Hand-over note, visit to a builder of small assembly and dispensing cells

They need a ready-made electric linear slide: a low, horizontal axis whose table carries grippers, nests or a dispensing head. Their own axes take too long to build. They would take 2,000 a year.

**Work**
- Stroke 600 mm, payload 20 kg, top speed 2 m/s.
- With 20 kg: 600 mm in 0.7 s, one crossing every 3 s. The load's centre lies up to 60 mm above the table and 60 mm to one side.
- Repeatability ±0.05 mm, lost motion under 0.1 mm.
- A 24 V signal just past each end of the stroke, for homing.

**Room**
- At most 1,050 mm long, 145 mm wide and 65 mm high with the motor, cables aside. At most 9.5 kg, since one fitter lifts it in.

**Fits**
- Machine plate: M5 threads in two rows 113 mm apart, at 0, 80, 280, 480 and 680 mm. 5 mm pins on the centre line at 40 and 640 mm, 4 mm proud.
- Tooling: four M6 on 84 x 94 mm, and two 5 mm pins 94 mm apart across the slide.
- Their standard 100 W, 200 V servo: 0.318 N m rated, 0.95 N m peak, 6,000 rpm. It is 71.4 mm long, with a 40 mm square flange, 30 mm spigot, four plain holes on a 46 mm circle and an 8 x 25 mm shaft, with two flats, that takes 88 N at 25 mm from the flange.

**Surroundings**
- Dry hall with card dust and dropped screws. Nothing may fall onto the guides from above. The frame needs an earth connection.

**Money**
- EUR 600 to make, without the motor.

**Our side**
- We turn, mill, cut and bend sheet, weld and assemble. Regular suppliers do forgings, castings, mouldings, extrusions, stampings, grinding, gears, plating and painting, and we buy catalogue motion parts.

## Design

**What 20 kg in 0.7 s asks for**

1. *Thrust.* Half the move accelerates and half brakes, so a = 4 x 0.6 / 0.7² = 4.9 m/s². Load and table are about 21 kg, which takes 103 N. At one crossing every 3 s the continuous value is 103 x √(0.7/3) = 50 N, before friction.

2. *Belt, not screw.* A 16 mm ball screw with 32 mm lead needs 3,750 rpm for 2 m/s. I estimate its safe whirling limit over 700 mm at about 4,000 rpm, so it would only just work. Screw, nut and supports also cost more than belts and pulleys, and the EUR 600 aim decides it.

3. *27 mm a motor turn.* An 18-tooth, 3 mm pitch drive pulley moves the table 54 mm a turn. Directly on the motor it gives 0.318 x 2π / 0.054 = 37 N continuous, less than 50. Nine teeth would correct that, but the pitch circle is then 8.6 mm and leaves no room for a shaft. A short belt from 21 to 42 teeth halves the speed instead: 74 N continuous, 221 N peak, and 4,444 rpm at 2 m/s.

**Where a 71 mm motor goes in a low, narrow slide**

4. *Across, behind the drive shaft.* In line with the drive shaft, beyond half a pulley and a bearing, the motor's tail would lie 9 + 8 + 71.4 = 88 mm from the middle. The body takes 63.5 mm on the other side, so 81.5 is allowed. Behind it, the motor fits inside the width, and the short belt is needed anyway. The motor slides ±1.5 mm to tension that belt. At peak the belt pulls 95 N, 18 mm from the flange: 1,710 N mm against the 2,200 that the shaft allows.

**An offset load on small guides**

5. *Two rails, 48 mm apart.* The load's offset makes 196 N x 60 mm = 11.8 N m. One 12 mm rail would take that across its own width, as about 980 N. Two rails take it as 245 N. With weight, acceleration and side force, the worst block sees about 280 N against a rating of 2.84 kN. The four blocks sit 70 mm apart along the slide. Every rail and block screw lies under the body's 76 mm mouth, so all are driven from above.

**Closing a slot that the table runs along**

6. *A steel band, not bellows.* Bellows fold to about a sixth of the stroke. In place of the 25 mm table caps they would bring the slide to 1,092 mm. A stainless band 82 mm wide and 0.1 mm thick lies on two magnet strips. It rises 9.4 mm through the table over two rollers, and a holder in each cap lays it down again. Bent to 30 mm radius it sees 0.05/30 x 190,000 = 317 MPa, one way and then the other at each pass. The fatigue life of hard-rolled 301 at that is to be had from its maker and tested. A UHMW-PE strip under the blanking plate takes the rubbing of its crest.

**Keeping the long belt tight**

7. *250 N a run.* With the table at the motor end, the short run loses about 221 x (1653 - 119)/1653 = 205 N at peak thrust. So about 45 N remain and the belt never goes slack.

8. *Tension at the free end.* The idler's shaft slides ±3 mm in a milled frame, drawn by two M4 screws. The idler housing is only a cap over it, so belt and band stay in place when it comes off.

9. *Drive shaft, 10 mm.* The long belt pulls it with 500 N, and about 700 N at peak. Between bearings 50 mm apart, with the short belt's pull, the bending moment is about 9,200 N mm, or 94 MPa. An 8 mm shaft would see nearly double. One 6000 bearing locates it and a 698 floats. The milled pulley block that holds them is pressed against the drive housing's wall by the belt itself.

**The ends of travel**

10. *Metal stops 3 mm past the stroke.* At the free end the table meets the idler's frame, and at the motor end two 10 mm steel pins. Three millimetres cannot stop 2 m/s, so the driver's soft limits must brake inside the stroke. Two magnetic switches in a body groove trip 0.5 mm past it. At a homing speed of 50 mm/s, rated thrust stops the full load in 0.05²/(2 x 3.5) = 0.4 mm.

**Cables**

11. The motor stands still, so no cable flexes. Its two 6 mm leads are tied to its case and leave through a grommet in the side plate. The switch leads leave by a window at mid-stroke.

**Making 2,000 a year**

- *Extruded 6063, then milled:* body, table, motor cover. The blanking plate is only cut to length. Their sections are constant, and aluminium keeps the mass down.
- *Die-cast A380:* the two housings. Hollow shapes milled from solid would not meet the cost aim. They need draft, walls of even thickness, and machining only at seats and holes.
- *Moulded acetal:* table caps and band holders, 4,000 of each.
- *Milled 6061:* pulley holder, pulley block and belt stoppers, where position matters.
- *Laser-cut:* steel belt holder and motor plates, stainless bars, the motor box's two aluminium side plates.
- *Cut from strip, one end folded:* the stainless dust band.
- *Turned:* shafts, pins, rollers, spacers.
- *Bought:* rails, blocks, bearings, belts, pulleys, magnets, switches, motor.

**Assembly**

1. Stick in the magnet strips and tap in the dowels. Screw the far rail against its shoulder and the near rail at its motor end only, and run the blocks on.
2. Fit the idler in its frame, then the drive end with stop pins and pulley block.
3. Thread the long belt and clamp its ends in the open channel.
4. Lower the table, with its rear cap on, over the clamp and screw it to the blocks. Run it along to line up the near rail, and screw that down.
5. Screw the belt holder to the table and tension the belt.
6. Fit rollers, band, blanking plate and front cap. Run the table end to end, then clamp the band's free end and fit the idler housing.
7. Fit motor cover, mount plate, motor and reduction pulley. Slip the short belt on from the side, tension it and close the box.
8. Slide the switches in by the window.

**Service**

- Long belt tension and band hook: four screws, idler housing off.
- Short belt: pulley cover off. The motor's lock screws are reached outside the belt.

**Check against the brief**

- Stroke: met, 600 mm. The blocks stay wholly on the rails at both stops.
- 20 kg in 0.7 s every 3 s: thrust met, 103 N of 221 peak and 50 N of 74 continuous, before friction. At the motor, the load's inertia is about 50 to 100 times that of a usual 100 W rotor, so tuning and settling are to be tested; if they fail, the reduction must rise. The motor's heating in its closed box is to be tested too.
- 2 m/s: met, at 4,444 of 6,000 rpm. Reaching it within the stroke takes 21 x 2²/0.6 = 140 N of 221, before friction.
- Offset load: met, about 280 N of 2,840 on the worst block.
- Repeatability: to be tested.
- Lost motion: to be tested. Tooth play alone is 0.04 + 2 x 0.04 x 18/42 = 0.07 mm. With the table at the free end, about 4 N of friction each way stretches the long belt by the rest. Four sealed blocks and the band may well exceed that, so pulleys with closer grooves are to be found before release.
- End signals: met, 0.5 mm past the stroke.
- Size: met without shock absorbers, 942 x 128.3 x 58 mm over screw heads. Whether these and their stroke fit in the 108 mm left is to be checked.
- Mass: met by estimate without shock absorbers, 8.4 to 8.6 kg. They and the added length may take 0.9 kg, which is to be checked too.
- Machine plate, tooling and motor: met. The body has holes for M5 in rows 113 mm apart and pin seats at 40 and 640 mm, the table M6 on 84 x 94 mm and pin holes 94 mm apart, the motor plate M4 on 46 mm.
- Dust and dropped screws: the top is closed, by an 82 mm band over the 76 mm mouth, but sealing is to be tested, also with screws lying on the band, and no ingress rating is claimed.
- Earth: M4 terminal on the idler housing. Continuity through the painted joints is to be tested, and their faces left bare if it fails.
- Cost: not costed. Quotes and labour are still to be summed against the EUR 600. Belts, extrusions and castings serve it.

One risk I don't accept:
- There is no bumper, and in 0.35 m a runaway at peak thrust reaches the motor's 6,000 rpm, or 2.7 m/s. It then carries 21 x 2.7²/2 = 77 J into metal, which could throw the load off the table. A safe stop after a runaway is therefore missed. Before release, each end needs a shock absorber for those 77 J plus the motor's 221 N over its stroke, with body and rails lengthened to suit, within the 1,050 mm allowed. Over 25 mm, for example, that is 77 + 221 x 0.025 = 83 J, or 3.3 kN on average. Still to be worked out are the absorber and its stroke, the load on the guides while it acts, and a seat for its force, which is several times the belt's pull on the drive housing's wall. The model doesn't have these changes: it has only the metal stops, and its body and rails aren't lengthened.

Trade-offs I accept, the second only once it is proven:
- Full load cannot exceed about 10 m/s².
- The drive housing's 4 mm cast wall carries the long belt's pull, and is to be load-tested. This one stays open until its stress at 700 N is worked out too.
- There is no brake, so the axis must stay horizontal.

design.py (build123d, millimetres) builds the pieces and their assembly, and ends with product, the parts list, where each made piece names the folder of its shop programs. Its other words: bodies: what moves as one, the first standing still; joins: how the copies of a body hold; joints: a tree, each at 0 in the pose drawn; flexible: thin and springy; stops: copies that meet at the end of a range; couples: gears, screws, belts and cables; cables: drawn only; order: each copy with the way it comes from, and how far; show: about six seconds of the product at work; bends: pressed aside as the other moves; in_place: wound, tied or threaded where it sits; carries: the load of its use; yearly: how many are made in a year; spec: the ratings, loads, sizes and flows of such a product; drives: what moves each axis; tools: tool points with their payload. Part 1 of 2:

FILE: design.py
"""Belt-driven twin-guide electric slider, 600 mm stroke, 100 W servo.

x runs from the free end to the motor box, y across from the middle of the body, z up from the mounting face.
Pieces that turn are built about their own z axis, which points to -y once they are placed.
"""
import math

from build123d import *


# ---- Travel
LENGTH = 942
STROKE, OVERRUN = 600, 3
MID_STROKE = 395
TABLE_X = 691
TRAVEL = (MID_STROKE - STROKE / 2 - OVERRUN, MID_STROKE + STROKE / 2 + OVERRUN)

# ---- Body
BODY_X, BODY_L = 37, 720
HALF_W, LEDGE_Z = 63.5, 36
TOP_HALF_W, BAND_Z = 50, 45
EDGE_R, FOOT_CHAMFER = 3, 2
RECESS, RECESS_Z = 2, (6.3, 29.5)
SWITCH_Y, SWITCH_Z, SWITCH_GROOVE_D, SWITCH_SLOT = 45.5, 40, 4.2, 3  # keyhole groove for a 4 mm auto switch; its lead passes the slot
ENTRY_L, ENTRY_H, ENTRY_R = 25, 4.3, 10  # window in the groove's lips at mid-stroke, where a switch goes in from outside
MOUTH, LIP_Z = 38, 41  # half the opening under the band
STRIP_W, STRIP_T = 3, 1.5  # seal magnets
ROOM, FLOOR_Z, POCKET_Y, POCKET_Z = 38.5, 7, 49.5, (20, 29)  # inside of the channel
MOUNT_D, MOUNT_Y, MOUNT_X = 5.5, 56.5, (20, 100, 300, 500, 700)  # clearance for M5
PIN_HOLE_D = 5  # H9 locating holes in base and table
BASE_PIN_X, BASE_PIN_DEPTH, BASE_SLOT_L = (60, 660), 5, 7
END_SCREW_Y, END_SCREW_Z = 54.5, (8.5, 28.5)
END_THREAD = 13
DOWEL_D, DOWEL_L, DOWEL_DEPTH, DOWEL_Y, DOWEL_Z = 3, 10, 7, 56.5, 18.5
DOWEL_SLOT_L = 4  # the far dowel of each pair locates in a reamed hole; the near one only clocks, in a slot that points at it
EDGE_BREAK = 0.3  # the mill breaks the body's cut edges by this; the table and the housings are tumbled

# ---- Guides: miniature profile rail, size 12
RAIL_Y, SEAT_Z, SHOULDER_H, FLOAT = 24, 9, 2, 0.3  # every screw lies under the mouth; the near row floats until it is aligned
RAIL_L, RAIL_W, RAIL_H, RAIL_WAIST, RAIL_PITCH, RAIL_HOLES, RAIL_SINK = 712, 12, 8, 10, 25, 29, 4.5
BLOCK_L, BLOCK_STEEL_L, BLOCK_W, BLOCK_H, BLOCK_GAP = 34.7, 21.7, 27, 13, 3
BLOCK_X, BLOCK_HOLES, BLOCK_THREAD = 35, (15, 20), 3.5

# ---- Table
TABLE_L, TABLE_HALF_W, TABLE_Z, WING_Z, TABLE_CHAMFER = 110, 52.5, 58, 45.7, 2
TROUGH = 41.5  # half the band's passage
WORK_X, WORK_Y = 42, 47  # M6 threads
EDGE_HOLE_X, EDGE_HOLE_Y = (15, 30), 45  # blind M3 threads, for a dog or a cable clip
TABLE_HOLE_DEPTH = 6  # of these and of the two locating holes, so that a 5 x 10 pin seats and stands proud
DECK_Z, NECK, FOOT_T, FOOT_EDGE, TUNNEL = 50.5, 37, 5, 9, 18
CLAMP_WAY_L, CLAMP_WAY_R, OUTER_WAY_D = 48, 3, 8  # the belt clamp's way between the feet, and the driver's to the outer block screws
FOOT_Z = SEAT_Z + BLOCK_H
PLATE_Z, PLATE_PLAY = 57.8, 0.25  # blanking plate
PLATE_T, TONGUE_Z, TONGUE, TONGUE_PLAY = 2, (55.3, 56.5), 1.2, 0.15  # its tongues and their grooves
WEAR_L, WEAR_W, WEAR_T = 105, 75, 0.8  # plastic strip under it, on which the band's crest slides, clear of the plate's rims
ROLLER_D, ROLLER_L, ROLLER_BORE, ROLLER_SHAFT_D, ROLLER_SHAFT_L = 12, 44, 5, 4.9, 54
WELL_X, WELL_Z, WELL_R, WELL_PLAY = 36.5, 41, 2, 0.3  # the rollers' wells
MAGNET_D, MAGNET_T, MAGNET_HOLE_D = 6, 2, 6.1

# ---- Stopper pins: they stand on the drive housing's wall, in line with the table's legs and above its blocks
PIN_Y, PIN_Z, PIN_D, PIN_SPIGOT_D, PIN_PILOT_L = 24, 28, 10, 6, 5  # behind the wall their ends locate the pulley block
PRESS, SLIP = 0.03, 0.02  # interference and clearance of ground seats in reamed holes

# ---- Table caps and band holders
CAP_L, CAP_Z, CAP_NOSE_Z, CAP_CHAMFER, HORN_Y, NOSE_HALF_W, WINDOW_Z = 25, 57.6, 55.2, 1.2, 46, 38.5, 53
CAP_SCREW_Y, CAP_SCREW_Z, CAP_BORE_D = 46.3, 52, 6.5
CAP_WALL, CAP_SEAT, CAP_THREAD, CAP_DRAFT, MOULD_PLAY = 2, 3.5, 6, 0.6, 0.2
ARM_Z, ARM_W = (47, 48.6), 1.6  # the holder's arms
GATE_ROOM = 0.6  # their grooves are so much deeper below the upper corner, to clear the vestige of the holder's gate
SHUT_OFF = 3  # lean of the faces on which the halves of a mould or die shut, and of the edges that these follow

# ---- Dust band
BAND_HALF_W = 41
BAND_T, BAND_R, BAND_SLOPE, CREST_Z, HUMP_X = 0.1, 30, 20, 54.4, 77  # its rise through the table
TAB_HALF_W, HOOK_R = 37, 1  # its narrowed ends
BAR_L, BAR_W, BAR_T, BAR_PLAY, BAR_THREAD = 93, 6, 2.5, 0.6, 4.5  # the stopper that the band's free end is pressed on
BAR_LEDGE_Y, BAR_LEDGE_H = 29, 7.5  # the ledges under it
HOOK_BAR_L, HOOK_SCREW_Y, HOOK_SCREW_Z, HOOK_THREAD = 70, 18, 38.5, 7  # the bar that clamps the band's hook to the pulley holder
BAR_X, BAR_SCREW_Y, BAND_SCREW_Y, BAR_BORE_D = 29.5, 44.5, 25, 5  # the row of holes on the drive housing

# ---- Die-cast housings, x from the joint face outward
IDLER_HOUSING_L, DRIVE_LEDGE_L, DRIVE_HOUSING_L = BODY_X, 33.5, 85
HOUSING_Z, LIP_L, CORNER_R, BOTTOM_R, END_BORE_D, END_BORE_DEPTH = (1, 50.5), 10, 5, 2, 8, 4
NOTCH_EDGE = -33  # y of the step in the motor box
PARTING, DRAFT, CORE_DRAFT, SHELL_DRAFT, SLOT_DRAFT = 6, 0.75, 1.5, 1, 0.6  # the die parts this far from the ledges' end
WALL, END_WALL, CELL_FLOOR, CORE_R, CAST_FILLET, BOSS_D, CAST_STOCK = 2.1, 4, 7, 1.2, 0.6, 6, 0.3
EARTH_THREAD = 8
SHELL_Y, SHELL_Z, BELT_WINDOW_Y, BELT_WINDOW_Z = 47.3, (4.6, 47), 10.5, 10  # room for the pulley block, and the way to it

# ---- Belt drive: 27 mm a motor turn
# Belts and pulleys are a matched 3GT set. Grooves are 0.04 wider than teeth, which adds up to 0.07 of play at the table
BELT_PITCH, BELT_BACK, BELT_LAND, LONG_W, SHORT_W = 3, 0.88, 0.38, 15, 9  # back and land lie so far from the cords
TOOTH_D, TOOTH_SINK, GROOVE_D = 2, 0.14, 2.04
# Peak torque pulls the short belt with 95 N, half of what it may carry. Set to 42 N a run, it puts 84 N on the motor's shaft and 95 N at peak,
# 18 from the flange; the motor allows 88 N at 25, which is as much for its front bearing
DRIVE_TEETH, IDLER_TEETH, REDUCTION_TEETH, MOTOR_TEETH = 18, 26, 42, 21
AXIS_Z, IDLER_X, DRIVE_X = 26, 22, 817  # the idler's place with the long belt taut
MOTOR_CENTRES, SHORT_Y = 79.62, 46  # a belt of 85 teeth, so far from the slider's middle
MOTOR_X = DRIVE_X + MOTOR_CENTRES
BELT_PLAY, FLANGE_T, FLANGE_RISE, HUB_WALL, HUB_L, REDUCTION_HUB = 1, 1, 2, 4.5, 7, (20, 6)  # the pulleys' catalogue sizes
DRIVE_BORE, FLAT_DEPTH, FLAT_W = 10, 0.5, 6  # each small pulley has two set screws, on two flats
SMALL_BEARING, LARGE_BEARING = (8, 19, 6, 11.5), (10, 26, 8, 15.1)  # 698 and 6000: bore, outside, width, inner ring
SPACER_D, HUB_SPACER_D, SPACER_L, COLLAR_D = 11.4, 14.5, 2, 13
KEY_W, KEY_L, KEY_DEPTH, KEYWAY_TO = 3, 14, 1.8, 6.4  # DIN 6885
CLIP_T, CLIP_GROOVE_D, CLIP_GROOVE_W, CLIP_EDGE = 0.8, 7.6, 0.9, 2  # DIN 471
FRAME_X, FRAME_HALF_W, FRAME_Z = 10.3, 46.5, (5, 42)  # the pulley holder, a frame on the body's end; it is the table's stop there too
FRAME_SCREW_Y, FRAME_SCREW_Z, FRAME_DOWEL_Z = 42.5, (10.5, 33.5), 16.5
IDLER_WINDOW, IDLER_WINDOW_R, IDLER_SHAFT_L, IDLER_SLOT_W = (22.2, 30), 4, 42, 8.1
TENSION_Y, ADJUST = 16, 3  # the idler moves so far each way; 250 N a run take 1.7 of the way from slack
PULLEY_BLOCK_L, PULLEY_BLOCK_Y, PULLEY_BLOCK_H, GAP_Y, GAP_L = 49.5, 30, 40, (-10.5, 17), 42.5
BLOCK_SCREW_DZ, MOUNT_SCREW, BEARING_SHOULDER_D = 12, (11, 14), 22
HOLDER_L, HOLDER_W, HOLDER_T, CLAMP_SCREW_Y = 46, 34, 4, 12.5
HOLDER_SEAT = 4.5  # the table under the holder screws' heads; their tips end inside the holder, clear of the belt stoppers
STOPPER_X, STOPPER_TEETH, STOPPER_T, STOPPER_W, STOPPER_LANE = 12, 7, 6, 32, 9
LEAD_IN = 0.3

# ---- Motor box
BOX_X, BOX_Y, BOX_Z, BOX_STEP_X, SIDE_T = 791, (-60, 58), (1.5, 50.5), 842.5, 2
BOX_SCREW_X, WEB_SCREW_X, BOX_SCREW_DZ = (797.5, 932), 846.5, 21  # a screw in each corner of both plates
BOX_WALL, BOX_WEB, BEAD_D, WEB_SCREW_DZ, RIB_SCREW_X = 2.5, 3, 7, 13, 934
STEEL_T, MOUNT_PLATE_X, MOUNT_PLATE_H, MOUNT_PLATE_CHAMFER, HUB_WINDOW = 3, (798, 932), 43, 6.5, 25
EAR_X, EAR_H = 938.8, 16  # the mount plate's ear on the cover's rib
MOTOR_PLATE, MOTOR_PLATE_T, MOTOR_LOCK = (60, 42), 5, (25, 17)  # the lock screws stand outside the short belt
MOTOR_W, MOTOR_L, MOTOR_FLANGE_T, ENCODER_L = 40, 71.4, 5, 22  # 40 mm servo flange
SPIGOT_D, SPIGOT_L, MOTOR_PCD, MOTOR_SHAFT_D, MOTOR_SHAFT_L = 30, 2.5, 46, 8, 25
GROMMET_X, GROMMET_HOLE, GROMMET_BORE, GROMMET_FLANGE_D, GROMMET_LIP = 873, 20, 15, 25, 2
MOTOR_LEAD_D, SWITCH_LEAD_D, LARGE_TIE_Y = 6, 2.6, 37.5
SWITCH_L, SWITCH_D = 22, 4
SWITCH_REACH, SWITCH_TRIP = 7.5, 0.5  # each senses the magnet so far ahead of its middle, and is set to trip so far past the stroke

# ---- ISO metric screws
PITCH = {2.5: 0.45, 3: 0.5, 4: 0.7, 6: 1}
CLEARANCE = {2.5: 2.9, 3: 3.4, 4: 4.5}
HEAD = {2.5: (4.5, 2), 3: (5.5, 2.5), 4: (7, 3)}  # head, key
HEAD_ROOM = {3: 6.5, 4: 8}
WASHER_T, SPRING_WASHER_T = 0.8, 0.9
DRILL_POINT = 140

SIDES = (-1, 1)
UP, DOWN, OUT, BACK, FAR, NEAR = (0, 0, 1), (0, 0, -1), (1, 0, 0), (-1, 0, 0), (0, 1, 0), (0, -1, 0)
ON_Z = (Align.CENTER, Align.CENTER, Align.MIN)


def slope(degrees):
    return math.tan(math.radians(degrees))


def pitch_radius(teeth):
    return BELT_PITCH * teeth / (2 * math.pi)


def four(a, b):
    return [(i * a, j * b) for i in SIDES for j in SIDES]


# ---- Places that follow from the sizes
RAIL_SCREWS = [(MID_STROKE - BODY_X + (k - (RAIL_HOLES - 1) / 2) * RAIL_PITCH, s * RAIL_Y) for s in SIDES for k in range(RAIL_HOLES)]
BLOCK_SCREWS = [(x + dx, y + dy) for x, y in four(BLOCK_X, RAIL_Y) for dx, dy in four(BLOCK_HOLES[0] / 2, BLOCK_HOLES[1] / 2)]
INNER_SCREWS, OUTER_SCREWS = [p for p in BLOCK_SCREWS if abs(p[1]) < RAIL_Y], [p for p in BLOCK_SCREWS if abs(p[1]) > RAIL_Y]
END_SCREWS = [(s * END_SCREW_Y, z) for s in SIDES for z in END_SCREW_Z]
FRAME_SCREWS = [(s * FRAME_SCREW_Y, z) for s in SIDES for z in FRAME_SCREW_Z]
EDGE_HOLES = [place for x in EDGE_HOLE_X for place in four(x, EDGE_HOLE_Y)]
HOLDER_SCREWS, STOPPER_SCREWS = [(0, s * CLAMP_SCREW_Y) for s in SIDES], four(STOPPER_X, CLAMP_SCREW_Y)
JOINT_X = BODY_X + BODY_L
WALL_X = JOINT_X + DRIVE_LEDGE_L - END_WALL
PIN_L = WALL_X - TRAVEL[1] - TABLE_L / 2
IDLER_Z = round(AXIS_Z + pitch_radius(DRIVE_TEETH) - pitch_radius(IDLER_TEETH), 2)  # the upper run lies level
BELT_TOP = round(AXIS_Z + pitch_radius(DRIVE_TEETH) + BELT_BACK, 2)
TUNNEL_Z = BELT_TOP + HOLDER_T
STOPPER_L = STOPPER_TEETH * BELT_PITCH
ARC_TANGENT = BAND_R * slope(BAND_SLOPE / 2)
RAMP_X = (HUMP_X - ARC_TANGENT, HUMP_X - ARC_TANGENT - (CREST_Z - BAND_Z) / slope(BAND_SLOPE))  # foot and head of the band's ramp
ROLLER_X = round(RAMP_X[1] - ARC_TANGENT + (BAND_R - ROLLER_D / 2) * math.sin(math.radians(BAND_SLOPE / 2)), 2)
ROLLER_Z = round(CREST_Z - BAND_R + (BAND_R - ROLLER_D / 2) * math.cos(math.radians(BAND_SLOPE / 2)), 2)
BAND_END = JOINT_X + BAR_X + BAR_W / 2 - 0.5
BAR_SLOT_X = BAR_X - BAR_W / 2 - BAR_PLAY
BAR_SLOT_Z = (BAND_Z - BAR_T, BAND_Z + BAR_PLAY)
PULLEY_END = (LONG_W + BELT_PLAY) / 2 + FLANGE_T
FAR_BEARING = PULLEY_END + HUB_L + SPACER_L
MOTOR_FACE = NOTCH_EDGE + MOTOR_PLATE_T
MOTOR_SCREWS = four(MOTOR_PCD / 2 / math.sqrt(2), MOTOR_PCD / 2 / math.sqrt(2))
NEAR_SCREWS = [(x, AXIS_Z + s * BOX_SCREW_DZ) for x in BOX_SCREW_X for s in SIDES]
WEB_SCREWS = [(WEB_SCREW_X, AXIS_Z + s * WEB_SCREW_DZ) for s in SIDES]
FAR_SCREWS = [(x, AXIS_Z + s * BOX_SCREW_DZ) for x in (WEB_SCREW_X, BOX_SCREW_X[1]) for s in SIDES]
COVER_SCREWS = WEB_SCREWS + [(RIB_SCREW_X, AXIS_Z)]


# ---- Features shared by many pieces; each works on the part that is being built
def block(x, y, z, mode=Mode.ADD):
    with Locations((min(x), min(y), min(z))):
        Box(abs(x[1] - x[0]), abs(y[1] - y[0]), abs(z[1] - z[0]), align=Align.MIN, mode=mode)


def turned(profile):
    """A solid of revolution about z from (radius, z) corners."""
    with BuildPart() as part:
        with BuildSketch(Plane.XZ):
            Polygon(*profile, align=None)
        revolve(axis=Axis.Z)
    return part.part


def sink(profile, mouths, along, mode=Mode.SUBTRACT):
    shape = turned(profile)
    add([Plane(mouth, z_dir=along) * shape for mouth in mouths], mode=mode)


def holes(d, depth, mouths, along, point=False):
    sink([(0, 0), (d / 2, 0), (d / 2, depth), (0, depth + point * d / 2 / slope(DRILL_POINT / 2))], mouths, along)


def drill_depth(d, thread):
    return thread + 3 * PITCH[d]


def tapped(d, thread, mouths, along):
    """Blind threads, drilled three pitches deeper."""
    r, depth = (d - PITCH[d]) / 2, drill_depth(d, thread)
    sink([(0, 0), (d / 2, 0), (d / 2, thread), (r, thread), (r, depth), (0, depth + r / slope(DRILL_POINT / 2))], mouths, along)


def lead_ins(d, mouths, along):
    sink([(0, 0), (d / 2 + LEAD_IN, 0), (0, d / 2 + LEAD_IN)], mouths, along)


def dowel_seats(x, y, z, along):
    """A reamed hole at y, and at -y a slot that takes up the error in the dowels' distance."""
    holes(DOWEL_D, DOWEL_DEPTH, [(x, y, z)], along, point=True)
    with BuildSketch(Plane((x, -y, z), x_dir=FAR, z_dir=along)) as slot:
        SlotOverall(DOWEL_SLOT_L, DOWEL_D + SLIP)
    extrude(slot.sketch, amount=DOWEL_DEPTH, mode=Mode.SUBTRACT)


def rounded_polygon(corners):
    """A face from (u, v) or (u, v, radius) corners."""
    with BuildSketch() as outline:
        Polygon(*[c[:2] for c in corners], align=None)
        for radius in sorted({c[2] for c in corners if len(c) > 2}):
            places = [Vector(*c[:2]) for c in corners if c[2:] == (radius,)]
            fillet([v for v in outline.vertices() if any((Vector(v) - p).length < 1e-6 for p in places)], radius)
    face = outline.face()
    return face if face.normal_at().Z > 0 else -face


def both_sides(far, near=None):
    return far + [(-y, *rest) for y, *rest in reversed(near or far)]


# ---- Body
def body_section(stock=0.0):
    """The extrusion; stock lies on the base, the rail seats and their shoulders."""
    def half(shoulder):
        pad, step = RAIL_Y - RAIL_W / 2 - 1, SEAT_Z + SHOULDER_H
        return [(HALF_W - FOOT_CHAMFER - stock, -stock), (HALF_W, FOOT_CHAMFER), (HALF_W, RECESS_Z[0]), (HALF_W - RECESS, RECESS_Z[0] + RECESS, 0.5),
                (HALF_W - RECESS, RECESS_Z[1] - RECESS, 0.5), (HALF_W, RECESS_Z[1]), (HALF_W, LEDGE_Z, EDGE_R), (TOP_HALF_W, LEDGE_Z, 0.5),
                (TOP_HALF_W, BAND_Z, EDGE_R), (MOUTH + STRIP_W, BAND_Z), (MOUTH + STRIP_W, BAND_Z - STRIP_T), (MOUTH, BAND_Z - STRIP_T),
                (MOUTH, POCKET_Z[1], 1), (POCKET_Y, POCKET_Z[1], 2), (POCKET_Y, POCKET_Z[0], 2), (ROOM, POCKET_Z[0], 1), (ROOM, step, 1),
                (shoulder - stock, step), (shoulder - stock, SEAT_Z + stock), (pad, SEAT_Z + stock), (pad, FLOOR_Z, 0.5)]

    with BuildSketch() as section:
        add(rounded_polygon(both_sides(half(RAIL_Y + RAIL_W / 2), half(RAIL_Y + RAIL_W / 2 + FLOAT))))
        with Locations([(s * SWITCH_Y, SWITCH_Z) for s in SIDES]):
            Circle(SWITCH_GROOVE_D / 2, mode=Mode.SUBTRACT)
        with Locations([(s * TOP_HALF_W, SWITCH_Z) for s in SIDES]):
            Rectangle(2 * (TOP_HALF_W - SWITCH_Y), SWITCH_SLOT, mode=Mode.SUBTRACT)
    return section.face()


def make_body():
    with BuildPart() as body:
        extrude(Plane.YZ * body_section(), amount=BODY_L, dir=OUT)
        holes(MOUNT_D, LEDGE_Z, [(x, s * MOUNT_Y, 0) for x in MOUNT_X for s in SIDES], UP)
        holes(3, SEAT_Z, [(x, y, 0) for x, y in RAIL_SCREWS], UP)
        with BuildSketch(Plane.XY.offset(SWITCH_Z)):
            with Locations([(MID_STROKE - BODY_X, s * (SWITCH_Y + ENTRY_R)) for s in SIDES]):
                SlotCenterToCenter(ENTRY_L, 2 * ENTRY_R)
        extrude(amount=ENTRY_H / 2, both=True, mode=Mode.SUBTRACT)
        holes(PIN_HOLE_D, BASE_PIN_DEPTH, [(BASE_PIN_X[0], 0, 0)], UP)
        with BuildSketch():
            with Locations((BASE_PIN_X[1], 0)):
                SlotOverall(BASE_SLOT_L, PIN_HOLE_D)
        extrude(amount=BASE_PIN_DEPTH, mode=Mode.SUBTRACT)
        for x, inward in ((0, OUT), (BODY_L, BACK)):
            tapped(4, END_THREAD, [(x, y, z) for y, z in END_SCREWS], inward)
            holes(DOWEL_D, DOWEL_DEPTH, [(x, s * DOWEL_Y, DOWEL_Z) for s in SIDES], inward, point=True)
        tapped(4, END_THREAD, [(0, y, z) for y, z in FRAME_SCREWS], OUT)
        holes(DOWEL_D, DOWEL_DEPTH, [(0, s * FRAME_SCREW_Y, FRAME_DOWEL_Z) for s in SIDES], OUT, point=True)
    return body.part


def make_stopper_pin():
    """Its shoulder lies on z = 0; below are the seat that is pressed into the wall and the pilot."""
    r, seat, pilot, end = PIN_D / 2, (PIN_SPIGOT_D + PRESS) / 2, (PIN_SPIGOT_D - SLIP) / 2, -END_WALL - PIN_PILOT_L
    return turned([(0, end), (pilot - LEAD_IN, end), (pilot, end + LEAD_IN), (pilot, -END_WALL), (seat, -END_WALL), (seat, 0), (r, 0), (r, PIN_L - LEAD_IN),
                   (r - LEAD_IN, PIN_L), (0, PIN_L)])


# ---- Housings
def growth(length):
    """How much larger a housing is at its parting line than at its joint face."""
    return (length - PARTING) * slope(DRAFT)


def housing_cores(length):
    """The rooms that open on the joint face: the bay, the mouth under the band and two cells in each ledge."""
    inner, low, cell = TOP_HALF_W - WALL, HOUSING_Z[0] + WALL, (TOP_HALF_W + CAST_STOCK, HALF_W - WALL)
    with BuildPart() as cores:
        extrude(Plane.YZ * rounded_polygon(both_sides([(inner, low, 2), (inner, BAND_Z - WALL + CAST_STOCK, CORE_R + 0.3)])), amount=length - END_WALL, dir=OUT,
                taper=CORE_DRAFT)
        fillet(cores.faces().sort_by(Axis.X)[-1].edges(), CAST_FILLET)
        extrude(Plane.YZ * rounded_polygon(both_sides([(MOUTH, LEDGE_Z), (MOUTH, HOUSING_Z[1] + 3)])), amount=length - LIP_L, dir=OUT, taper=CORE_DRAFT)
        for s in SIDES:
            with BuildSketch(Plane.YZ) as cells:
                add(rounded_polygon([(s * cell[0], low, 2), (s * cell[1], low, 2), (s * cell[1], LEDGE_Z - WALL, 2), (s * cell[0], LEDGE_Z - WALL, 2)]))
                with Locations((s * DOWEL_Y, DOWEL_Z)):
                    Rectangle(HALF_W - TOP_HALF_W + 2, BOSS_D - 1, mode=Mode.SUBTRACT)  # the rib that takes the dowel
                fillet(cells.vertices().filter_by(lambda v: abs(v.Y - DOWEL_Z) < BOSS_D), 2)
            extrude(amount=length - CELL_FLOOR, taper=CORE_DRAFT)
        fillet(cores.edges().filter_by(lambda e: abs(e.center().X - length + CELL_FLOOR) < 1e-4 and abs(e.center().Y) > TOP_HALF_W), CAST_FILLET)
    return cores.part


def housing_bores(length):
    """The screws' counterbores, cored from the outer end."""
    r, hole = END_BORE_D / 2, CLEARANCE[4] / 2
    bore = turned([(0, 0), (r + 0.2, 0), (r, END_BORE_DEPTH), (hole + 0.1, END_BORE_DEPTH), (hole, CELL_FLOOR), (0, CELL_FLOOR)])
    return [Plane((length, y, z), z_dir=BACK) * bore for y, z in END_SCREWS]


def housing_skin(length):
    """Ledges, walls and lip from the joint face to the ledges' rounded end."""
    g, parting, lip = growth(length), length - PARTING, length - LIP_L
    with BuildPart() as ledges:
        block((0, length), (-HALF_W - g, HALF_W + g), (HOUSING_Z[0] - g, LEDGE_Z + g))
        fillet(ledges.edges().filter_by(Axis.Z).group_by(Axis.X)[-1], CORNER_R)
        fillet(ledges.faces().sort_by(Axis.Z)[-1].edges().filter_by(lambda e: e.center().X > 1), EDGE_R)
        fillet(ledges.faces().sort_by(Axis.Z)[0].edges().filter_by(lambda e: e.center().X > 1), BOTTOM_R)
        split(bisect_by=Plane.YZ.offset(parting), keep=Keep.TOP)
        widest = ledges.faces().sort_by(Axis.X)[0]
        extrude(widest, amount=-PARTING - 1, taper=DRAFT, mode=Mode.INTERSECT)
        extrude(widest, amount=parting, taper=DRAFT)
    with BuildPart() as tower:
        extrude(Plane.YZ.offset(parting) * tower_section(length, LEDGE_Z - 2 * EDGE_R), amount=parting, dir=BACK, taper=DRAFT)
        seat = BAND_Z + CAST_STOCK
        extrude(Plane.XZ * rounded_polygon([(-1, seat), (lip, seat + lip * slope(DRAFT)), (lip, HOUSING_Z[1] + g + 0.01, EDGE_R),
                                            (parting, HOUSING_Z[1] + g + 0.01), (parting, 60), (-1, 60)]),
                amount=HALF_W, both=True, mode=Mode.SUBTRACT)
        fillet(tower.edges().filter_by(lambda e: abs(e.center().Z - seat) < 0.5 and abs(e.center().Y) > MOUTH and e.length > LIP_L), EDGE_R)
    return [ledges.part, tower.part]


def tower_section(length, bottom):
    g = growth(length)
    return rounded_polygon(both_sides([(TOP_HALF_W + g, bottom, BOTTOM_R), (TOP_HALF_W + g, HOUSING_Z[1] + g, EDGE_R)]))


def finish_housing(length, far):
    """The machining that both housings share: the band's seat and the dowels' seats. far: the sign of y on the slider's far side."""
    block((0, length - LIP_L), (-TOP_HALF_W, TOP_HALF_W), (BAND_Z, BAND_Z + 1), Mode.SUBTRACT)
    dowel_seats(0, far * DOWEL_Y, DOWEL_Z, OUT)


def idler_core():
    length = IDLER_HOUSING_L
    with BuildPart() as core:
        add(housing_cores(length))
        relief = rounded_polygon(both_sides([(MOUTH - 2, LEDGE_Z, 1), (MOUTH - 2, BAND_Z - 0.2, 1)]))  # thins the lip from below
        extrude(Plane.YZ.offset(length - LIP_L) * relief, amount=LIP_L - END_WALL, dir=OUT, taper=CORE_DRAFT)
    return core.part


def idler_casting():
    length, g = IDLER_HOUSING_L, growth(IDLER_HOUSING_L)
    with BuildPart() as end:
        block((length - PARTING, length), (-TOP_HALF_W - g, TOP_HALF_W + g), (LEDGE_Z - 2 * EDGE_R, HOUSING_Z[1] + g))
        fillet(end.edges().filter_by(lambda e: e.center().X > length - PARTING + 1 and e.center().Z > LEDGE_Z), EDGE_R)
    with BuildPart() as casting:
        add(housing_skin(length))
        add(end.part)
        add([idler_core(), *housing_bores(length)], mode=Mode.SUBTRACT)
    return casting.part


def make_idler_housing():
    """A cap over the pulley holder: with it off, the tension screws and the band's hook lie open."""
    length = IDLER_HOUSING_L
    with BuildPart() as housing:
        add(idler_casting())
        finish_housing(length, -1)
        tapped(4, EARTH_THREAD, [(length, -DOWEL_Y, DOWEL_Z)], BACK)  # earth terminal
    return housing.part


def drive_rear_core():
    """The pulley block's room, the band stopper's slot and the belt's way through the wall."""
    wall = DRIVE_LEDGE_L
    with BuildPart() as core:
        room = rounded_polygon([(-HALF_W, SHELL_Z[0]), (SHELL_Y, SHELL_Z[0], CORE_R), (SHELL_Y, SHELL_Z[1], CORE_R), (-HALF_W, SHELL_Z[1])])
        extrude(Plane.YZ.offset(wall) * room, amount=DRIVE_HOUSING_L - wall, dir=OUT, taper=-SHELL_DRAFT)
        fillet(core.faces().sort_by(Axis.X)[0].edges().filter_by(lambda e: e.center().Y > 1 - HALF_W), CAST_FILLET)
        slot = rounded_polygon(both_sides([(BAR_L / 2 + BAR_PLAY, z) for z in BAR_SLOT_Z]))
        extrude(Plane.YZ.offset(BAR_SLOT_X) * slot, amount=wall + 2 * CAST_FILLET - BAR_SLOT_X, dir=OUT, taper=-SLOT_DRAFT)
        window = rounded_polygon(both_sides([(BELT_WINDOW_Y, BELT_WINDOW_Z, 2), (BELT_WINDOW_Y, BAND_Z)]))
        extrude(Plane.YZ.offset(wall) * window, amount=END_WALL, dir=BACK, taper=3)
    return core.part


def drive_front_core():
    with BuildPart() as core:
        add(housing_cores(DRIVE_LEDGE_L))
        block((BAR_SLOT_X, DRIVE_LEDGE_L - END_WALL), (-MOUTH, MOUTH), (LIP_Z, BAR_SLOT_Z[0] + 1))  # opens the bay's roof into the stopper's slot
        for s in SIDES:  # the ledges under the band stopper
            y, z = (s * BAR_LEDGE_Y, s * TOP_HALF_W), BAR_SLOT_Z[0] - BAR_LEDGE_H
            ledge = rounded_polygon([(y[0], z, 2), (y[1], z), (y[1], BAND_Z), (y[0], BAND_Z)])
            extrude(Plane.YZ.offset(BAR_SLOT_X) * ledge, amount=END_WALL, dir=OUT, taper=-SHUT_OFF, mode=Mode.SUBTRACT)
        way = rounded_polygon(both_sides([(TAB_HALF_W + 0.4, z) for z in (LIP_Z, BAR_SLOT_Z[1])]))  # the band's way under the lip
        extrude(Plane.YZ.offset(BAR_SLOT_X) * way, amount=BAR_SLOT_X + LIP_L - DRIVE_LEDGE_L, dir=BACK, taper=-CORE_DRAFT)
    return core.part


def drive_casting():
    length, parting = DRIVE_LEDGE_L, DRIVE_LEDGE_L - PARTING
    with BuildPart() as shell:
        extrude(Plane.YZ.offset(parting) * tower_section(length, HOUSING_Z[0]), amount=DRIVE_HOUSING_L - parting, dir=OUT, taper=DRAFT)
        edge, run = NOTCH_EDGE + CAST_STOCK, DRIVE_HOUSING_L - length
        extrude(rounded_polygon([(length, edge), (length + run, edge + run * slope(DRAFT)), (length + run, -HALF_W), (length, -HALF_W)]), amount=TABLE_Z,
                dir=UP, mode=Mode.SUBTRACT)
    with BuildPart() as casting:
        add(housing_skin(length))
        add(shell.part)
        add([drive_front_core(), drive_rear_core(), *housing_bores(length)], mode=Mode.SUBTRACT)
    return casting.part


def make_drive_housing():
    wall, top = DRIVE_LEDGE_L - END_WALL, HOUSING_Z[1] + 1
    with BuildPart() as housing:
        add(drive_casting())
        finish_housing(DRIVE_LEDGE_L, 1)
        holes(CLEARANCE[4], END_WALL, [(wall, y, AXIS_Z + dz) for y, dz in four(PIN_Y, BLOCK_SCREW_DZ)], OUT)
        holes(PIN_SPIGOT_D, END_WALL, [(wall, s * PIN_Y, PIN_Z) for s in SIDES], OUT)
        holes(3, top - BAND_Z, [(BAR_X, s * BAND_SCREW_Y, top) for s in SIDES], DOWN)
        holes(BAR_BORE_D, top - BAND_Z, [(BAR_X, s * BAR_SCREW_Y, top) for s in SIDES], DOWN)
        tapped(2.5, BAR_THREAD, [(BAR_X, s * BAR_SCREW_Y, BAR_SLOT_Z[0]) for s in SIDES], DOWN)
    return housing.part


# ---- Table and sealing
def table_section(stock=0.0):
    """The extrusion; stock lies on the top, the block seats and their shoulders."""
    inside, foot_top, lip = RAIL_Y - BLOCK_W / 2, FOOT_Z + FOOT_T, FOOT_Z - SHOULDER_H
    groove = (TONGUE_Z[0] - TONGUE_PLAY, TONGUE_Z[1] + TONGUE_PLAY)

    def half(shoulder):
        return [(TUNNEL, TUNNEL_Z, 0.5), (TUNNEL, foot_top, 0.5), (FOOT_EDGE, foot_top, 0.5), (FOOT_EDGE, lip), (shoulder + stock, lip),
                (shoulder + stock, FOOT_Z - stock), (NECK, FOOT_Z - stock), (NECK, WING_Z, 0.5), (TABLE_HALF_W, WING_Z, 0.5),
                (TABLE_HALF_W, TABLE_Z - TABLE_CHAMFER), (TABLE_HALF_W - TABLE_CHAMFER - stock, TABLE_Z + stock), (TROUGH, TABLE_Z + stock),
                (TROUGH, groove[1]), (TROUGH + TONGUE, groove[1]), (TROUGH + TONGUE, groove[0]), (TROUGH, groove[0]), (TROUGH, DECK_Z, 0.5)]

    return rounded_polygon(both_sides(half(inside), half(inside - FLOAT)))


def make_table():
    """It is lowered through the body's mouth, over the clamped belt and onto the blocks; all its screws are driven from above."""
    end, well, foot_top = TABLE_L / 2, ROLLER_L / 2 + WELL_PLAY, FOOT_Z + FOOT_T
    with BuildPart() as table:
        extrude(Plane.YZ * table_section(), amount=end, both=True)
        with BuildSketch():
            RectangleRounded(CLAMP_WAY_L, 2 * TUNNEL, CLAMP_WAY_R)
        extrude(amount=foot_top + 1, mode=Mode.SUBTRACT)
        for s in SIDES:
            extrude(Plane.XY.offset(WELL_Z) * rounded_polygon([(s * WELL_X, -well, WELL_R), (s * end, -well), (s * end, well), (s * WELL_X, well, WELL_R)]),
                    amount=DECK_Z - WELL_Z, mode=Mode.SUBTRACT)
            tapped(3, CAP_THREAD, [(s * end, t * CAP_SCREW_Y, CAP_SCREW_Z) for t in SIDES], (-s, 0, 0))
            holes(MAGNET_HOLE_D, MAGNET_T, [(0, s * NECK, SWITCH_Z)], (0, -s, 0), point=True)
        with BuildSketch(Plane.XY.offset(ROLLER_Z - ROLLER_SHAFT_D / 2)):  # slots for the roller shafts
            with Locations([(s * ROLLER_X, 0) for s in SIDES]):
                SlotCenterToCenter(ROLLER_SHAFT_L - 1, ROLLER_BORE, rotation=90)
        extrude(amount=ROLLER_D / 2, mode=Mode.SUBTRACT)
        holes(6, TABLE_Z - WING_Z, [(x, y, TABLE_Z) for x, y in four(WORK_X, WORK_Y)], DOWN)
        holes(PIN_HOLE_D, TABLE_HOLE_DEPTH, [(0, s * WORK_Y, TABLE_Z) for s in SIDES], DOWN, point=True)
        tapped(3, TABLE_HOLE_DEPTH, [(x, y, TABLE_Z) for x, y in EDGE_HOLES], DOWN)
        holes(CLEARANCE[3], FOOT_T, [(x, y, FOOT_Z) for x, y in BLOCK_SCREWS], UP)
        holes(OUTER_WAY_D, DECK_Z - foot_top, [(x, y, DECK_Z) for x, y in OUTER_SCREWS], DOWN)
        holes(HEAD_ROOM[3], DECK_Z - TUNNEL_Z + 1, [(x, y, DECK_Z) for x, y in INNER_SCREWS + STOPPER_SCREWS], DOWN)
        holes(CLEARANCE[4], DECK_Z - TUNNEL_Z, [(x, y, DECK_Z) for x, y in HOLDER_SCREWS], DOWN)
        holes(HEAD_ROOM[4], DECK_Z, [(x, y, TUNNEL_Z + HOLDER_SEAT) for x, y in HOLDER_SCREWS], UP)
    return table.part


def blanking_section():
    y, rim = TROUGH - PLATE_PLAY, TROUGH - 3
    return rounded_polygon(both_sides([(rim, PLATE_Z - PLATE_T), (rim + 0.5, TONGUE_Z[0]), (y + TONGUE, TONGUE_Z[0], 0.4), (y + TONGUE, TONGUE_Z[1], 0.4),
                                       (y, TONGUE_Z[1]), (y, PLATE_Z, 0.4)]))


def make_blanking_plate():
    with BuildPart() as plate:
        extrude(Plane.YZ * blanking_section(), amount=TABLE_L / 2 - PLATE_PLAY, both=True)
    return plate.part


def cap_core():
    """The band's passage through a cap, with the grooves for the holder's arms and the window in the nose."""
    depth, fall = CAP_L - CAP_WALL, (CAP_Z - CAP_NOSE_Z) / CAP_L

    def section(x):
        d = x * slope(CAP_DRAFT)
        y, groove, roof = TROUGH - d, TROUGH + ARM_W + 2 * MOULD_PLAY - d, CAP_Z - MOULD_PLAY - CAP_WALL - fall * x
        low, high = ARM_Z[0] - 2 * MOULD_PLAY + d, ARM_Z[1] + 2 * MOULD_PLAY - d
        lip = TROUGH - depth * slope(CAP_DRAFT) + (depth - x) * slope(SHUT_OFF)  # the mould shuts along the lips under the arms
        sill = WING_Z - (CAP_L - x) * slope(SHUT_OFF)
        half = [(lip, sill), (lip, low), (groove + GATE_ROOM, low), (groove + GATE_ROOM, high - GATE_ROOM), (groove, high), (y, high), (y, roof, 0.8)]
        return Plane.YZ.offset(x) * rounded_polygon(both_sides(half))

    with BuildPart() as core:
        loft([section(0), section(depth)], ruled=True)
        window = rounded_polygon(both_sides([(NOSE_HALF_W, WING_Z), (NOSE_HALF_W, WINDOW_Z - MOULD_PLAY)]))
        extrude(Plane.YZ.offset(CAP_L) * window, amount=CAP_WALL, dir=BACK, taper=-SHUT_OFF)
    return core.part


def cap_bores():
    r, deep = CAP_BORE_D / 2, CAP_L - CAP_SEAT
    bore = turned([(0, 0), (r, 0), (r - deep * slope(CAP_DRAFT), deep), (CLEARANCE[3] / 2 + 0.05, deep), (CLEARANCE[3] / 2, CAP_L), (0, CAP_L)])
    return [Plane((CAP_L, s * CAP_SCREW_Y, CAP_SCREW_Z), z_dir=BACK) * bore for s in SIDES]


def make_table_cap():
    def scoop(x, drop=0.0):
        f, rise = x / CAP_L, (CAP_Z - CAP_NOSE_Z - 2 * MOULD_PLAY) / (HORN_Y - NOSE_HALF_W)
        y, z = HORN_Y - (HORN_Y - NOSE_HALF_W) * f, CAP_Z - MOULD_PLAY - (CAP_Z - CAP_NOSE_Z) * f - drop
        return Plane.YZ.offset(x) * rounded_polygon(both_sides([(y, z), (y + (TABLE_Z - z) / rise, TABLE_Z)]))

    with BuildPart() as cap:
        outline = rounded_polygon(both_sides([(TABLE_HALF_W, WING_Z), (TABLE_HALF_W, CAP_Z - TABLE_CHAMFER), (TABLE_HALF_W - TABLE_CHAMFER, CAP_Z)]))
        extrude(Plane.YZ * outline, amount=CAP_L, dir=OUT, taper=CAP_DRAFT)
        chamfer(cap.faces().sort_by(Axis.X)[-1].edges().filter_by(lambda e: e.center().Z > ARM_Z[0]), CAP_CHAMFER)
        loft([scoop(0), scoop(CAP_L - CAP_CHAMFER), scoop(CAP_L, CAP_CHAMFER)], ruled=True, mode=Mode.SUBTRACT)
        add([cap_core(), *cap_bores()], mode=Mode.SUBTRACT)
    return cap.part


def make_band_holder():
    nose, back, heel = NOSE_HALF_W - MOULD_PLAY, CAP_L - CAP_WALL - MOULD_PLAY / 2, HUMP_X - TABLE_L / 2
    sole, r = BAND_Z + BAND_T, BAND_R - BAND_T
    tail = heel - math.sqrt(r**2 - (r - (ARM_Z[0] - sole)) ** 2)
    with BuildPart() as holder:
        with BuildSketch(Plane.XY.offset(ARM_Z[0])):
            half = [(CAP_L, nose), (back, nose), (back, TROUGH + ARM_W), (MOULD_PLAY / 2, TROUGH + ARM_W), (MOULD_PLAY / 2, TROUGH), (tail, TROUGH)]
            Polygon(*[(x, -y) for x, y in reversed(half)], *half, align=None)
        extrude(amount=ARM_Z[1] - ARM_Z[0])
        with BuildSketch(Plane.XZ):  # the sole that lays the band down
            with BuildLine():
                Polyline((tail, ARM_Z[0]), (CAP_L, ARM_Z[0]), (CAP_L, WING_Z), (heel + 1, sole), (heel, sole))
                RadiusArc((heel, sole), (tail, ARM_Z[0]), r)
            make_face()
        extrude(amount=nose, both=True)
        with BuildSketch(Plane.XY.offset(ARM_Z[1])):  # the strip that fills the cap's window
            with Locations((CAP_L - CAP_WALL / 2, 0)):
                Rectangle(CAP_WALL, 2 * nose)
        extrude(amount=WINDOW_Z - 2 * MOULD_PLAY - ARM_Z[1], taper=1)
    return holder.part


def sleeve(bore, d, length, edge=LEAD_IN):
    """A chamfered tube or rod, centred on the origin."""
    r, h = d / 2, length / 2
    return turned([(bore / 2, -h), (r - edge, -h), (r, edge - h), (r, h - edge), (r - edge, h), (bore / 2, h)])


def make_roller():
    return sleeve(ROLLER_BORE, ROLLER_D, ROLLER_L)


def make_roller_shaft():
    return sleeve(0, ROLLER_SHAFT_D, ROLLER_SHAFT_L)


def band_line():
    """Corners of the band's underside as fitted, with the radius of that face at each. Only the hook is formed; the hump is elastic."""
    hook, foot, head = FRAME_X, *RAMP_X
    return [(hook, HOOK_SCREW_Z - BAR_W / 2), (hook, BAND_Z, HOOK_R), (TABLE_X - foot, BAND_Z, BAND_R), (TABLE_X - head, CREST_Z, BAND_R),
            (TABLE_X + head, CREST_Z, BAND_R), (TABLE_X + foot, BAND_Z, BAND_R), (BAND_END, BAND_Z)]


BAND_SHOULDERS = (LIP_L + 2, JOINT_X + DRIVE_LEDGE_L - LIP_L - 1)


def make_dust_band():
    corners = band_line()
    with BuildPart() as band:
        with BuildSketch(Plane.XZ):
            with BuildLine():
                FilletPolyline([c[:2] for c in corners], radius=[c[2] for c in corners[1:-1]])
                offset(amount=BAND_T, side=Side.LEFT)
            make_face()
        extrude(amount=BAND_HALF_W, both=True)
        for s in SIDES:
            for x in ((0, BAND_SHOULDERS[0]), (BAND_SHOULDERS[1], BAND_END)):
                block(x, (s * TAB_HALF_W, s * BAND_HALF_W), (0, TABLE_Z), Mode.SUBTRACT)
        with BuildSketch(Plane.YZ.offset(LIP_L)):  # open slots, so that the band settles on its seat before the hook is clamped
            with Locations([(s * HOOK_SCREW_Y, HOOK_SCREW_Z - BAR_W / 2) for s in SIDES]):
                SlotCenterToCenter(BAR_W, CLEARANCE[3], rotation=90)
        extrude(amount=HOOK_R, mode=Mode.SUBTRACT)
    return band.part


def make_band_stopper():
    with BuildPart() as bar:
        with BuildSketch():
            Rectangle(BAR_W, BAR_L)
            with Locations([(0, s * BAR_L / 2) for s in SIDES]):
                SlotCenterToCenter(BAR_L - 2 * BAR_SCREW_Y, CLEARANCE[2.5], rotation=90, mode=Mode.SUBTRACT)
        extrude(amount=BAR_T)
    return bar.part


def make_hook_bar():
    with BuildPart() as bar:
        with BuildSketch():
            RectangleRounded(BAR_W, HOOK_BAR_L, 1)
        extrude(amount=BAR_T)
        holes(CLEARANCE[3], BAR_T, [(0, s * HOOK_SCREW_Y, 0) for s in SIDES], UP)
    return bar.part


# ---- Long belt's clamps
def make_belt_holder():
    with BuildPart() as holder:
        with BuildSketch():
            RectangleRounded(HOLDER_L, HOLDER_W, 2)
        extrude(amount=HOLDER_T)
        holes(4, HOLDER_T, [(x, y, 0) for x, y in HOLDER_SCREWS], UP)
        holes(CLEARANCE[3], HOLDER_T, [(x, y, 0) for x, y in STOPPER_SCREWS], UP)
    return holder.part


STOPPER_FLOOR = 0.1 - BELT_BACK - BELT_LAND  # the belt is squeezed by a tenth
STOPPER_GROOVES = [(k - (STOPPER_TEETH - 1) / 2) * BELT_PITCH for k in range(STOPPER_TEETH)]
STOPPER_GROOVE_Z, STOPPER_GROOVE_Y = -BELT_BACK - BELT_LAND - TOOTH_SINK, STOPPER_LANE - 1.2


def make_belt_stopper():
    """Its grooves take the teeth without play."""
    r = TOOTH_D / 2
    with BuildPart() as groove:
        with BuildSketch(Plane.XY.offset(STOPPER_GROOVE_Z)):
            SlotCenterToCenter(2 * STOPPER_GROOVE_Y, TOOTH_D, rotation=90)
            split(bisect_by=Plane.YZ)
        revolve(axis=Axis((0, 0, STOPPER_GROOVE_Z), FAR))
        with BuildSketch(Plane.XY.offset(STOPPER_GROOVE_Z)):
            SlotCenterToCenter(2 * STOPPER_GROOVE_Y, TOOTH_D, rotation=90)
        extrude(amount=r)
    with BuildPart() as stopper:
        block((-STOPPER_L / 2, STOPPER_L / 2), (-STOPPER_W / 2, STOPPER_W / 2), (-STOPPER_T, 0))
        block((-STOPPER_L / 2, STOPPER_L / 2), (-STOPPER_LANE, STOPPER_LANE), (STOPPER_FLOOR, 0), Mode.SUBTRACT)
        with Locations([(x, 0) for x in STOPPER_GROOVES]):
            add(groove.part, mode=Mode.SUBTRACT)
        holes(3, STOPPER_T, [(0, s * CLAMP_SCREW_Y, 0) for s in SIDES], DOWN)
    return stopper.part


# ---- Shafts and their holders
def ring(bore, d, thickness):
    with BuildPart() as part:
        with BuildSketch():
            Circle(d / 2)
            Circle(bore / 2, mode=Mode.SUBTRACT)
        extrude(amount=thickness)
    return part.part


def hub_screw_z(belt_w):
    """Where a flanged pulley's set screws stand, from the middle of its teeth."""
    return -(belt_w + BELT_PLAY) / 2 - FLANGE_T - HUB_L / 2


def flats(d, z):
    """Two flats at right angles for a pulley's set screws, between two heights."""
    r = d / 2
    block((r - FLAT_DEPTH, r), (-r, r), z, Mode.SUBTRACT)
    block((-r, r), (r - FLAT_DEPTH, r), z, Mode.SUBTRACT)


NEAR_BEARING = -NOTCH_EDGE - LARGE_BEARING[2]
REDUCTION_END = SHORT_Y + (SHORT_W + BELT_PLAY) / 2
CLIP_Z = -FAR_BEARING - SMALL_BEARING[2]
SHAFT_START, SHAFT_END, SHAFT_THREAD = CLIP_Z - CLIP_GROOVE_W - CLIP_EDGE, REDUCTION_END - 0.3, 10
KEY_AT = REDUCTION_END - 1.5 - KEY_L / 2
SEAT_START = hub_screw_z(LONG_W) - FLAT_W / 2  # the drive pulley's seat ends with its flats, inside the hub


def make_drive_shaft():
    small, middle, root, collar = (SMALL_BEARING[0] - SLIP) / 2, (DRIVE_BORE - SLIP) / 2, CLIP_GROOVE_D / 2, COLLAR_D / 2
    r, seat, groove = LARGE_BEARING[0] / 2, (LARGE_BEARING[0] - SLIP) / 2, CLIP_Z - CLIP_GROOVE_W
    with BuildPart() as shaft:
        add(turned([(0, SHAFT_START), (small - LEAD_IN, SHAFT_START), (small, SHAFT_START + LEAD_IN), (small, groove), (root, groove),
                    (root, CLIP_Z), (small, CLIP_Z), (small, SEAT_START), (middle - LEAD_IN, SEAT_START), (middle, SEAT_START + LEAD_IN),
                    (middle, PULLEY_END), (collar, PULLEY_END), (collar, NEAR_BEARING), (r, NEAR_BEARING), (r, -NOTCH_EDGE),
                    (seat, -NOTCH_EDGE), (seat, SHAFT_END - LEAD_IN), (seat - LEAD_IN, SHAFT_END), (0, SHAFT_END)]))
        flats(DRIVE_BORE, (SEAT_START, SEAT_START + FLAT_W))
        with BuildSketch(Plane.YZ.offset(r - KEY_DEPTH)):
            with Locations((0, KEY_AT)):
                SlotOverall(KEY_L, KEY_W, rotation=90)
        extrude(amount=KEY_W, mode=Mode.SUBTRACT)
        tapped(4, SHAFT_THREAD, [(0, 0, SHAFT_END)], DOWN)
    return shaft.part


def make_idler_shaft():
    """The tension screws are threaded through its ends."""
    d = SMALL_BEARING[0]
    with BuildPart() as shaft:
        add(sleeve(0, d - SLIP, IDLER_SHAFT_L))
        holes(4, d, [(-d / 2, 0, s * TENSION_Y) for s in SIDES], OUT)
    return shaft.part


def make_spacer():
    return ring(SMALL_BEARING[0] + 0.1, SPACER_D, SPACER_L)


def make_hub_spacer():
    return ring(LARGE_BEARING[0] + 0.1, HUB_SPACER_D, SPACER_L)


IDLER_SLOT_X = IDLER_X - ADJUST - SMALL_BEARING[0] / 2

def make_pulley_holder():
    """The idler's shaft slides in a slot that opens toward the body; all screws are driven from the outer face."""
    length = BODY_X - FRAME_X
    with BuildPart() as frame:
        block((FRAME_X, BODY_X), (-FRAME_HALF_W, FRAME_HALF_W), FRAME_Z)
        with BuildSketch(Plane.YZ.offset(FRAME_X)):
            with Locations((0, IDLER_Z)):
                RectangleRounded(*IDLER_WINDOW, IDLER_WINDOW_R)
        extrude(amount=length, mode=Mode.SUBTRACT)
        with BuildSketch(Plane.YZ.offset(IDLER_SLOT_X)):
            with Locations((0, IDLER_Z)):
                SlotCenterToCenter(IDLER_SHAFT_L, IDLER_SLOT_W)
        extrude(amount=length, mode=Mode.SUBTRACT)
        holes(CLEARANCE[4], length, [(FRAME_X, y, z) for y, z in FRAME_SCREWS + [(s * TENSION_Y, IDLER_Z) for s in SIDES]], OUT)
        dowel_seats(BODY_X, FRAME_SCREW_Y, FRAME_DOWEL_Z, BACK)
        tapped(3, HOOK_THREAD, [(FRAME_X, s * HOOK_SCREW_Y, HOOK_SCREW_Z) for s in SIDES], OUT)
    return frame.part


PULLEY_BLOCK_X = JOINT_X + DRIVE_LEDGE_L - DRIVE_X
BLOCK_THREAD_DEPTH, PILOT_HOLE_DEPTH = 9, PIN_PILOT_L + 2


def make_pulley_block():
    """x and z from the drive shaft's axis."""
    x, h, deep = PULLEY_BLOCK_X, PULLEY_BLOCK_H / 2, PULLEY_BLOCK_Y - NOTCH_EDGE
    with BuildPart() as part:
        block((x, x + PULLEY_BLOCK_L), (NOTCH_EDGE, PULLEY_BLOCK_Y), (-h, h))
        block((x, x + GAP_L), GAP_Y, (-h, h), Mode.SUBTRACT)
        mouth = [(0, NOTCH_EDGE, 0)]
        holes(LARGE_BEARING[1], LARGE_BEARING[2], mouth, FAR)
        holes(BEARING_SHOULDER_D, -NOTCH_EDGE, mouth, FAR)
        holes(SMALL_BEARING[1], deep, mouth, FAR)
        lead_ins(LARGE_BEARING[1], mouth, FAR)
        lead_ins(SMALL_BEARING[1], [(0, PULLEY_BLOCK_Y, 0)], NEAR)
        tapped(4, BLOCK_THREAD_DEPTH, [(dx, NOTCH_EDGE, dz) for dx, dz in four(*MOUNT_SCREW)], FAR)
        tapped(4, BLOCK_THREAD_DEPTH, [(x, y, z) for y, z in four(PIN_Y, BLOCK_SCREW_DZ)], OUT)
        holes(PIN_SPIGOT_D, PILOT_HOLE_DEPTH, [(x, s * PIN_Y, PIN_Z - AXIS_Z) for s in SIDES], OUT, point=True)
    return part.part


# ---- Motor box; plates are drawn flat, u along x and v up from the motor's axis
def make_motor_mount_plate():
    """u from the drive shaft's axis."""
    (u0, u1) = (x - DRIVE_X for x in MOUNT_PLATE_X)
    with BuildPart() as plate:
        with BuildSketch() as flat:
            with Locations(((u0 + u1) / 2, 0)):
                Rectangle(u1 - u0, MOUNT_PLATE_H)
            chamfer(flat.vertices(), MOUNT_PLATE_CHAMFER)
            with Locations((u1, 0)):
                RectangleRounded(2 * (EAR_X - MOUNT_PLATE_X[1]), EAR_H, 3)
            Circle(BEARING_SHOULDER_D / 2, mode=Mode.SUBTRACT)
            with Locations(four(*MOUNT_SCREW)):
                Circle(CLEARANCE[4] / 2, mode=Mode.SUBTRACT)
            with Locations([(x - DRIVE_X, z - AXIS_Z) for x, z in COVER_SCREWS]):
                Circle(CLEARANCE[3] / 2, mode=Mode.SUBTRACT)
            with Locations((MOTOR_CENTRES, 0)):
                SlotCenterToCenter(ADJUST, HUB_WINDOW, mode=Mode.SUBTRACT)
                with Locations(four(*MOTOR_LOCK)):
                    SlotCenterToCenter(ADJUST, CLEARANCE[4], mode=Mode.SUBTRACT)
        extrude(amount=STEEL_T)
    return plate.part


def make_motor_plate():
    with BuildPart() as plate:
        with BuildSketch():
            RectangleRounded(*MOTOR_PLATE, 3)
            Circle(SPIGOT_D / 2 + 0.2, mode=Mode.SUBTRACT)  # 40 mm servo flange: 30 spigot, M4 on a 46 circle
        extrude(amount=MOTOR_PLATE_T)
        holes(4, MOTOR_PLATE_T, [(u, v, 0) for u, v in MOTOR_SCREWS + four(*MOTOR_LOCK)], UP)
    return plate.part


def box_outline():
    """u from the front of the motor box."""
    h = (BOX_Z[1] - BOX_Z[0]) / 2
    return rounded_polygon([(0, -h, EDGE_R), (LENGTH - BOX_X, -h, EDGE_R), (LENGTH - BOX_X, h, EDGE_R), (0, h, EDGE_R)])


def on_box(places):
    return [(x - BOX_X, z - AXIS_Z) for x, z in places]


def cover_section():
    h, step = (BOX_Z[1] - BOX_Z[0]) / 2 - BOX_WALL, BOX_STEP_X - BOX_X
    with BuildSketch() as section:
        add(box_outline())
        for u0, u1 in ((BOX_WALL, step), (step + BOX_WEB, LENGTH - BOX_X - BOX_WALL)):
            add(rounded_polygon([(u0, -h, 0.5), (u1, -h, 0.5), (u1, h, 0.5), (u0, h, 0.5)]), mode=Mode.SUBTRACT)
        with Locations(on_box(NEAR_SCREWS)):
            Circle(BEAD_D / 2 - 0.2)
        with Locations([(WEB_SCREW_X - BOX_X, s * (WEB_SCREW_DZ + BOX_SCREW_DZ) / 2) for s in SIDES]):  # each takes a screw of the mount plate and the side plate
            SlotCenterToCenter(BOX_SCREW_DZ - WEB_SCREW_DZ, BEAD_D - 0.4, rotation=90)
        with Locations((RIB_SCREW_X - BOX_X, 0)):
            Circle(BEAD_D / 2)
        with Locations((RIB_SCREW_X - BOX_X, 0)):  # the rib on the rear wall
            Rectangle(LENGTH - RIB_SCREW_X - BOX_WALL / 2, BEAD_D, align=(Align.MIN, Align.CENTER))
    return section.face()


BOX_THREAD, WEB_RELIEF = 8, 1


def make_motor_cover():
    """Drawn along its extrusion: z from the far end toward the pulley cover."""
    length, notch, step, h = BOX_Y[1] - BOX_Y[0], BOX_Y[1] - NOTCH_EDGE, BOX_STEP_X - BOX_X, (BOX_Z[1] - BOX_Z[0]) / 2
    with BuildPart() as rounding:  # a rounded edge along the step, with the cutter's run-out
        profile = rounded_polygon([(0, h - EDGE_R), (1, h - EDGE_R), (1, h + 0.01, EDGE_R - 0.01), (EDGE_R + 1, h + 0.01), (EDGE_R + 1, h + 1), (0, h + 1)])
        extrude(Pos(step - 1, 0) * profile, amount=notch - EDGE_R - 1, dir=UP)
        revolve(Pos(step - 1, 0, notch - EDGE_R - 1) * profile, Axis((step - 1, 0, notch - EDGE_R - 1), FAR))
    with BuildPart() as cover:
        extrude(cover_section(), amount=length, dir=UP)
        block((0, step), (-h, h), (0, notch), Mode.SUBTRACT)
        block((step - WEB_RELIEF, step + BOX_WEB + BEAD_D), (BOX_WALL - h, h - BOX_WALL), (notch, length), Mode.SUBTRACT)  # the short belt's way
        block((RIB_SCREW_X - BOX_X - BEAD_D, LENGTH - BOX_X - BOX_WALL), (-BEAD_D, BEAD_D), (notch, length), Mode.SUBTRACT)  # the seat of the mount plate's ear
        add([rounding.part, rounding.part.mirror(Plane.XZ)], mode=Mode.SUBTRACT)
        tapped(3, BOX_THREAD, [(u, v, length) for u, v in on_box(NEAR_SCREWS)], DOWN)
        tapped(3, BOX_THREAD, [(u, v, notch) for u, v in on_box(COVER_SCREWS)], DOWN)
        tapped(3, BOX_THREAD, [(u, v, 0) for u, v in on_box(FAR_SCREWS)], UP)
    return cover.part


def make_pulley_cover():
    with BuildPart() as plate:
        extrude(box_outline(), amount=SIDE_T)
        holes(CLEARANCE[3], SIDE_T, [(u, v, 0) for u, v in on_box(NEAR_SCREWS)], UP)
    return plate.part


def make_side_plate():
    h, step = (BOX_Z[1] - BOX_Z[0]) / 2, BOX_STEP_X - BOX_X
    with BuildPart() as plate:
        extrude(rounded_polygon([(step, -h, EDGE_R), (LENGTH - BOX_X, -h, EDGE_R), (LENGTH - BOX_X, h, EDGE_R), (step, h, EDGE_R)]), amount=SIDE_T)
        holes(CLEARANCE[3], SIDE_T, [(u, v, 0) for u, v in on_box(FAR_SCREWS)], UP)
        holes(GROMMET_HOLE, SIDE_T, [(GROMMET_X - BOX_X, 0, 0)], UP)
    return plate.part


# ---- Bought parts
def rail_section(play):
    w, n, h = RAIL_W / 2 + play, RAIL_WAIST / 2 + play, RAIL_H
    return Plane.YZ * rounded_polygon(both_sides([(w, -play), (w, h * 0.45), (n, h * 0.58), (n, h * 0.68), (w, h * 0.8), (w, h * 0.95 + play),
                                                  (w - h * 0.05, h + play)]))
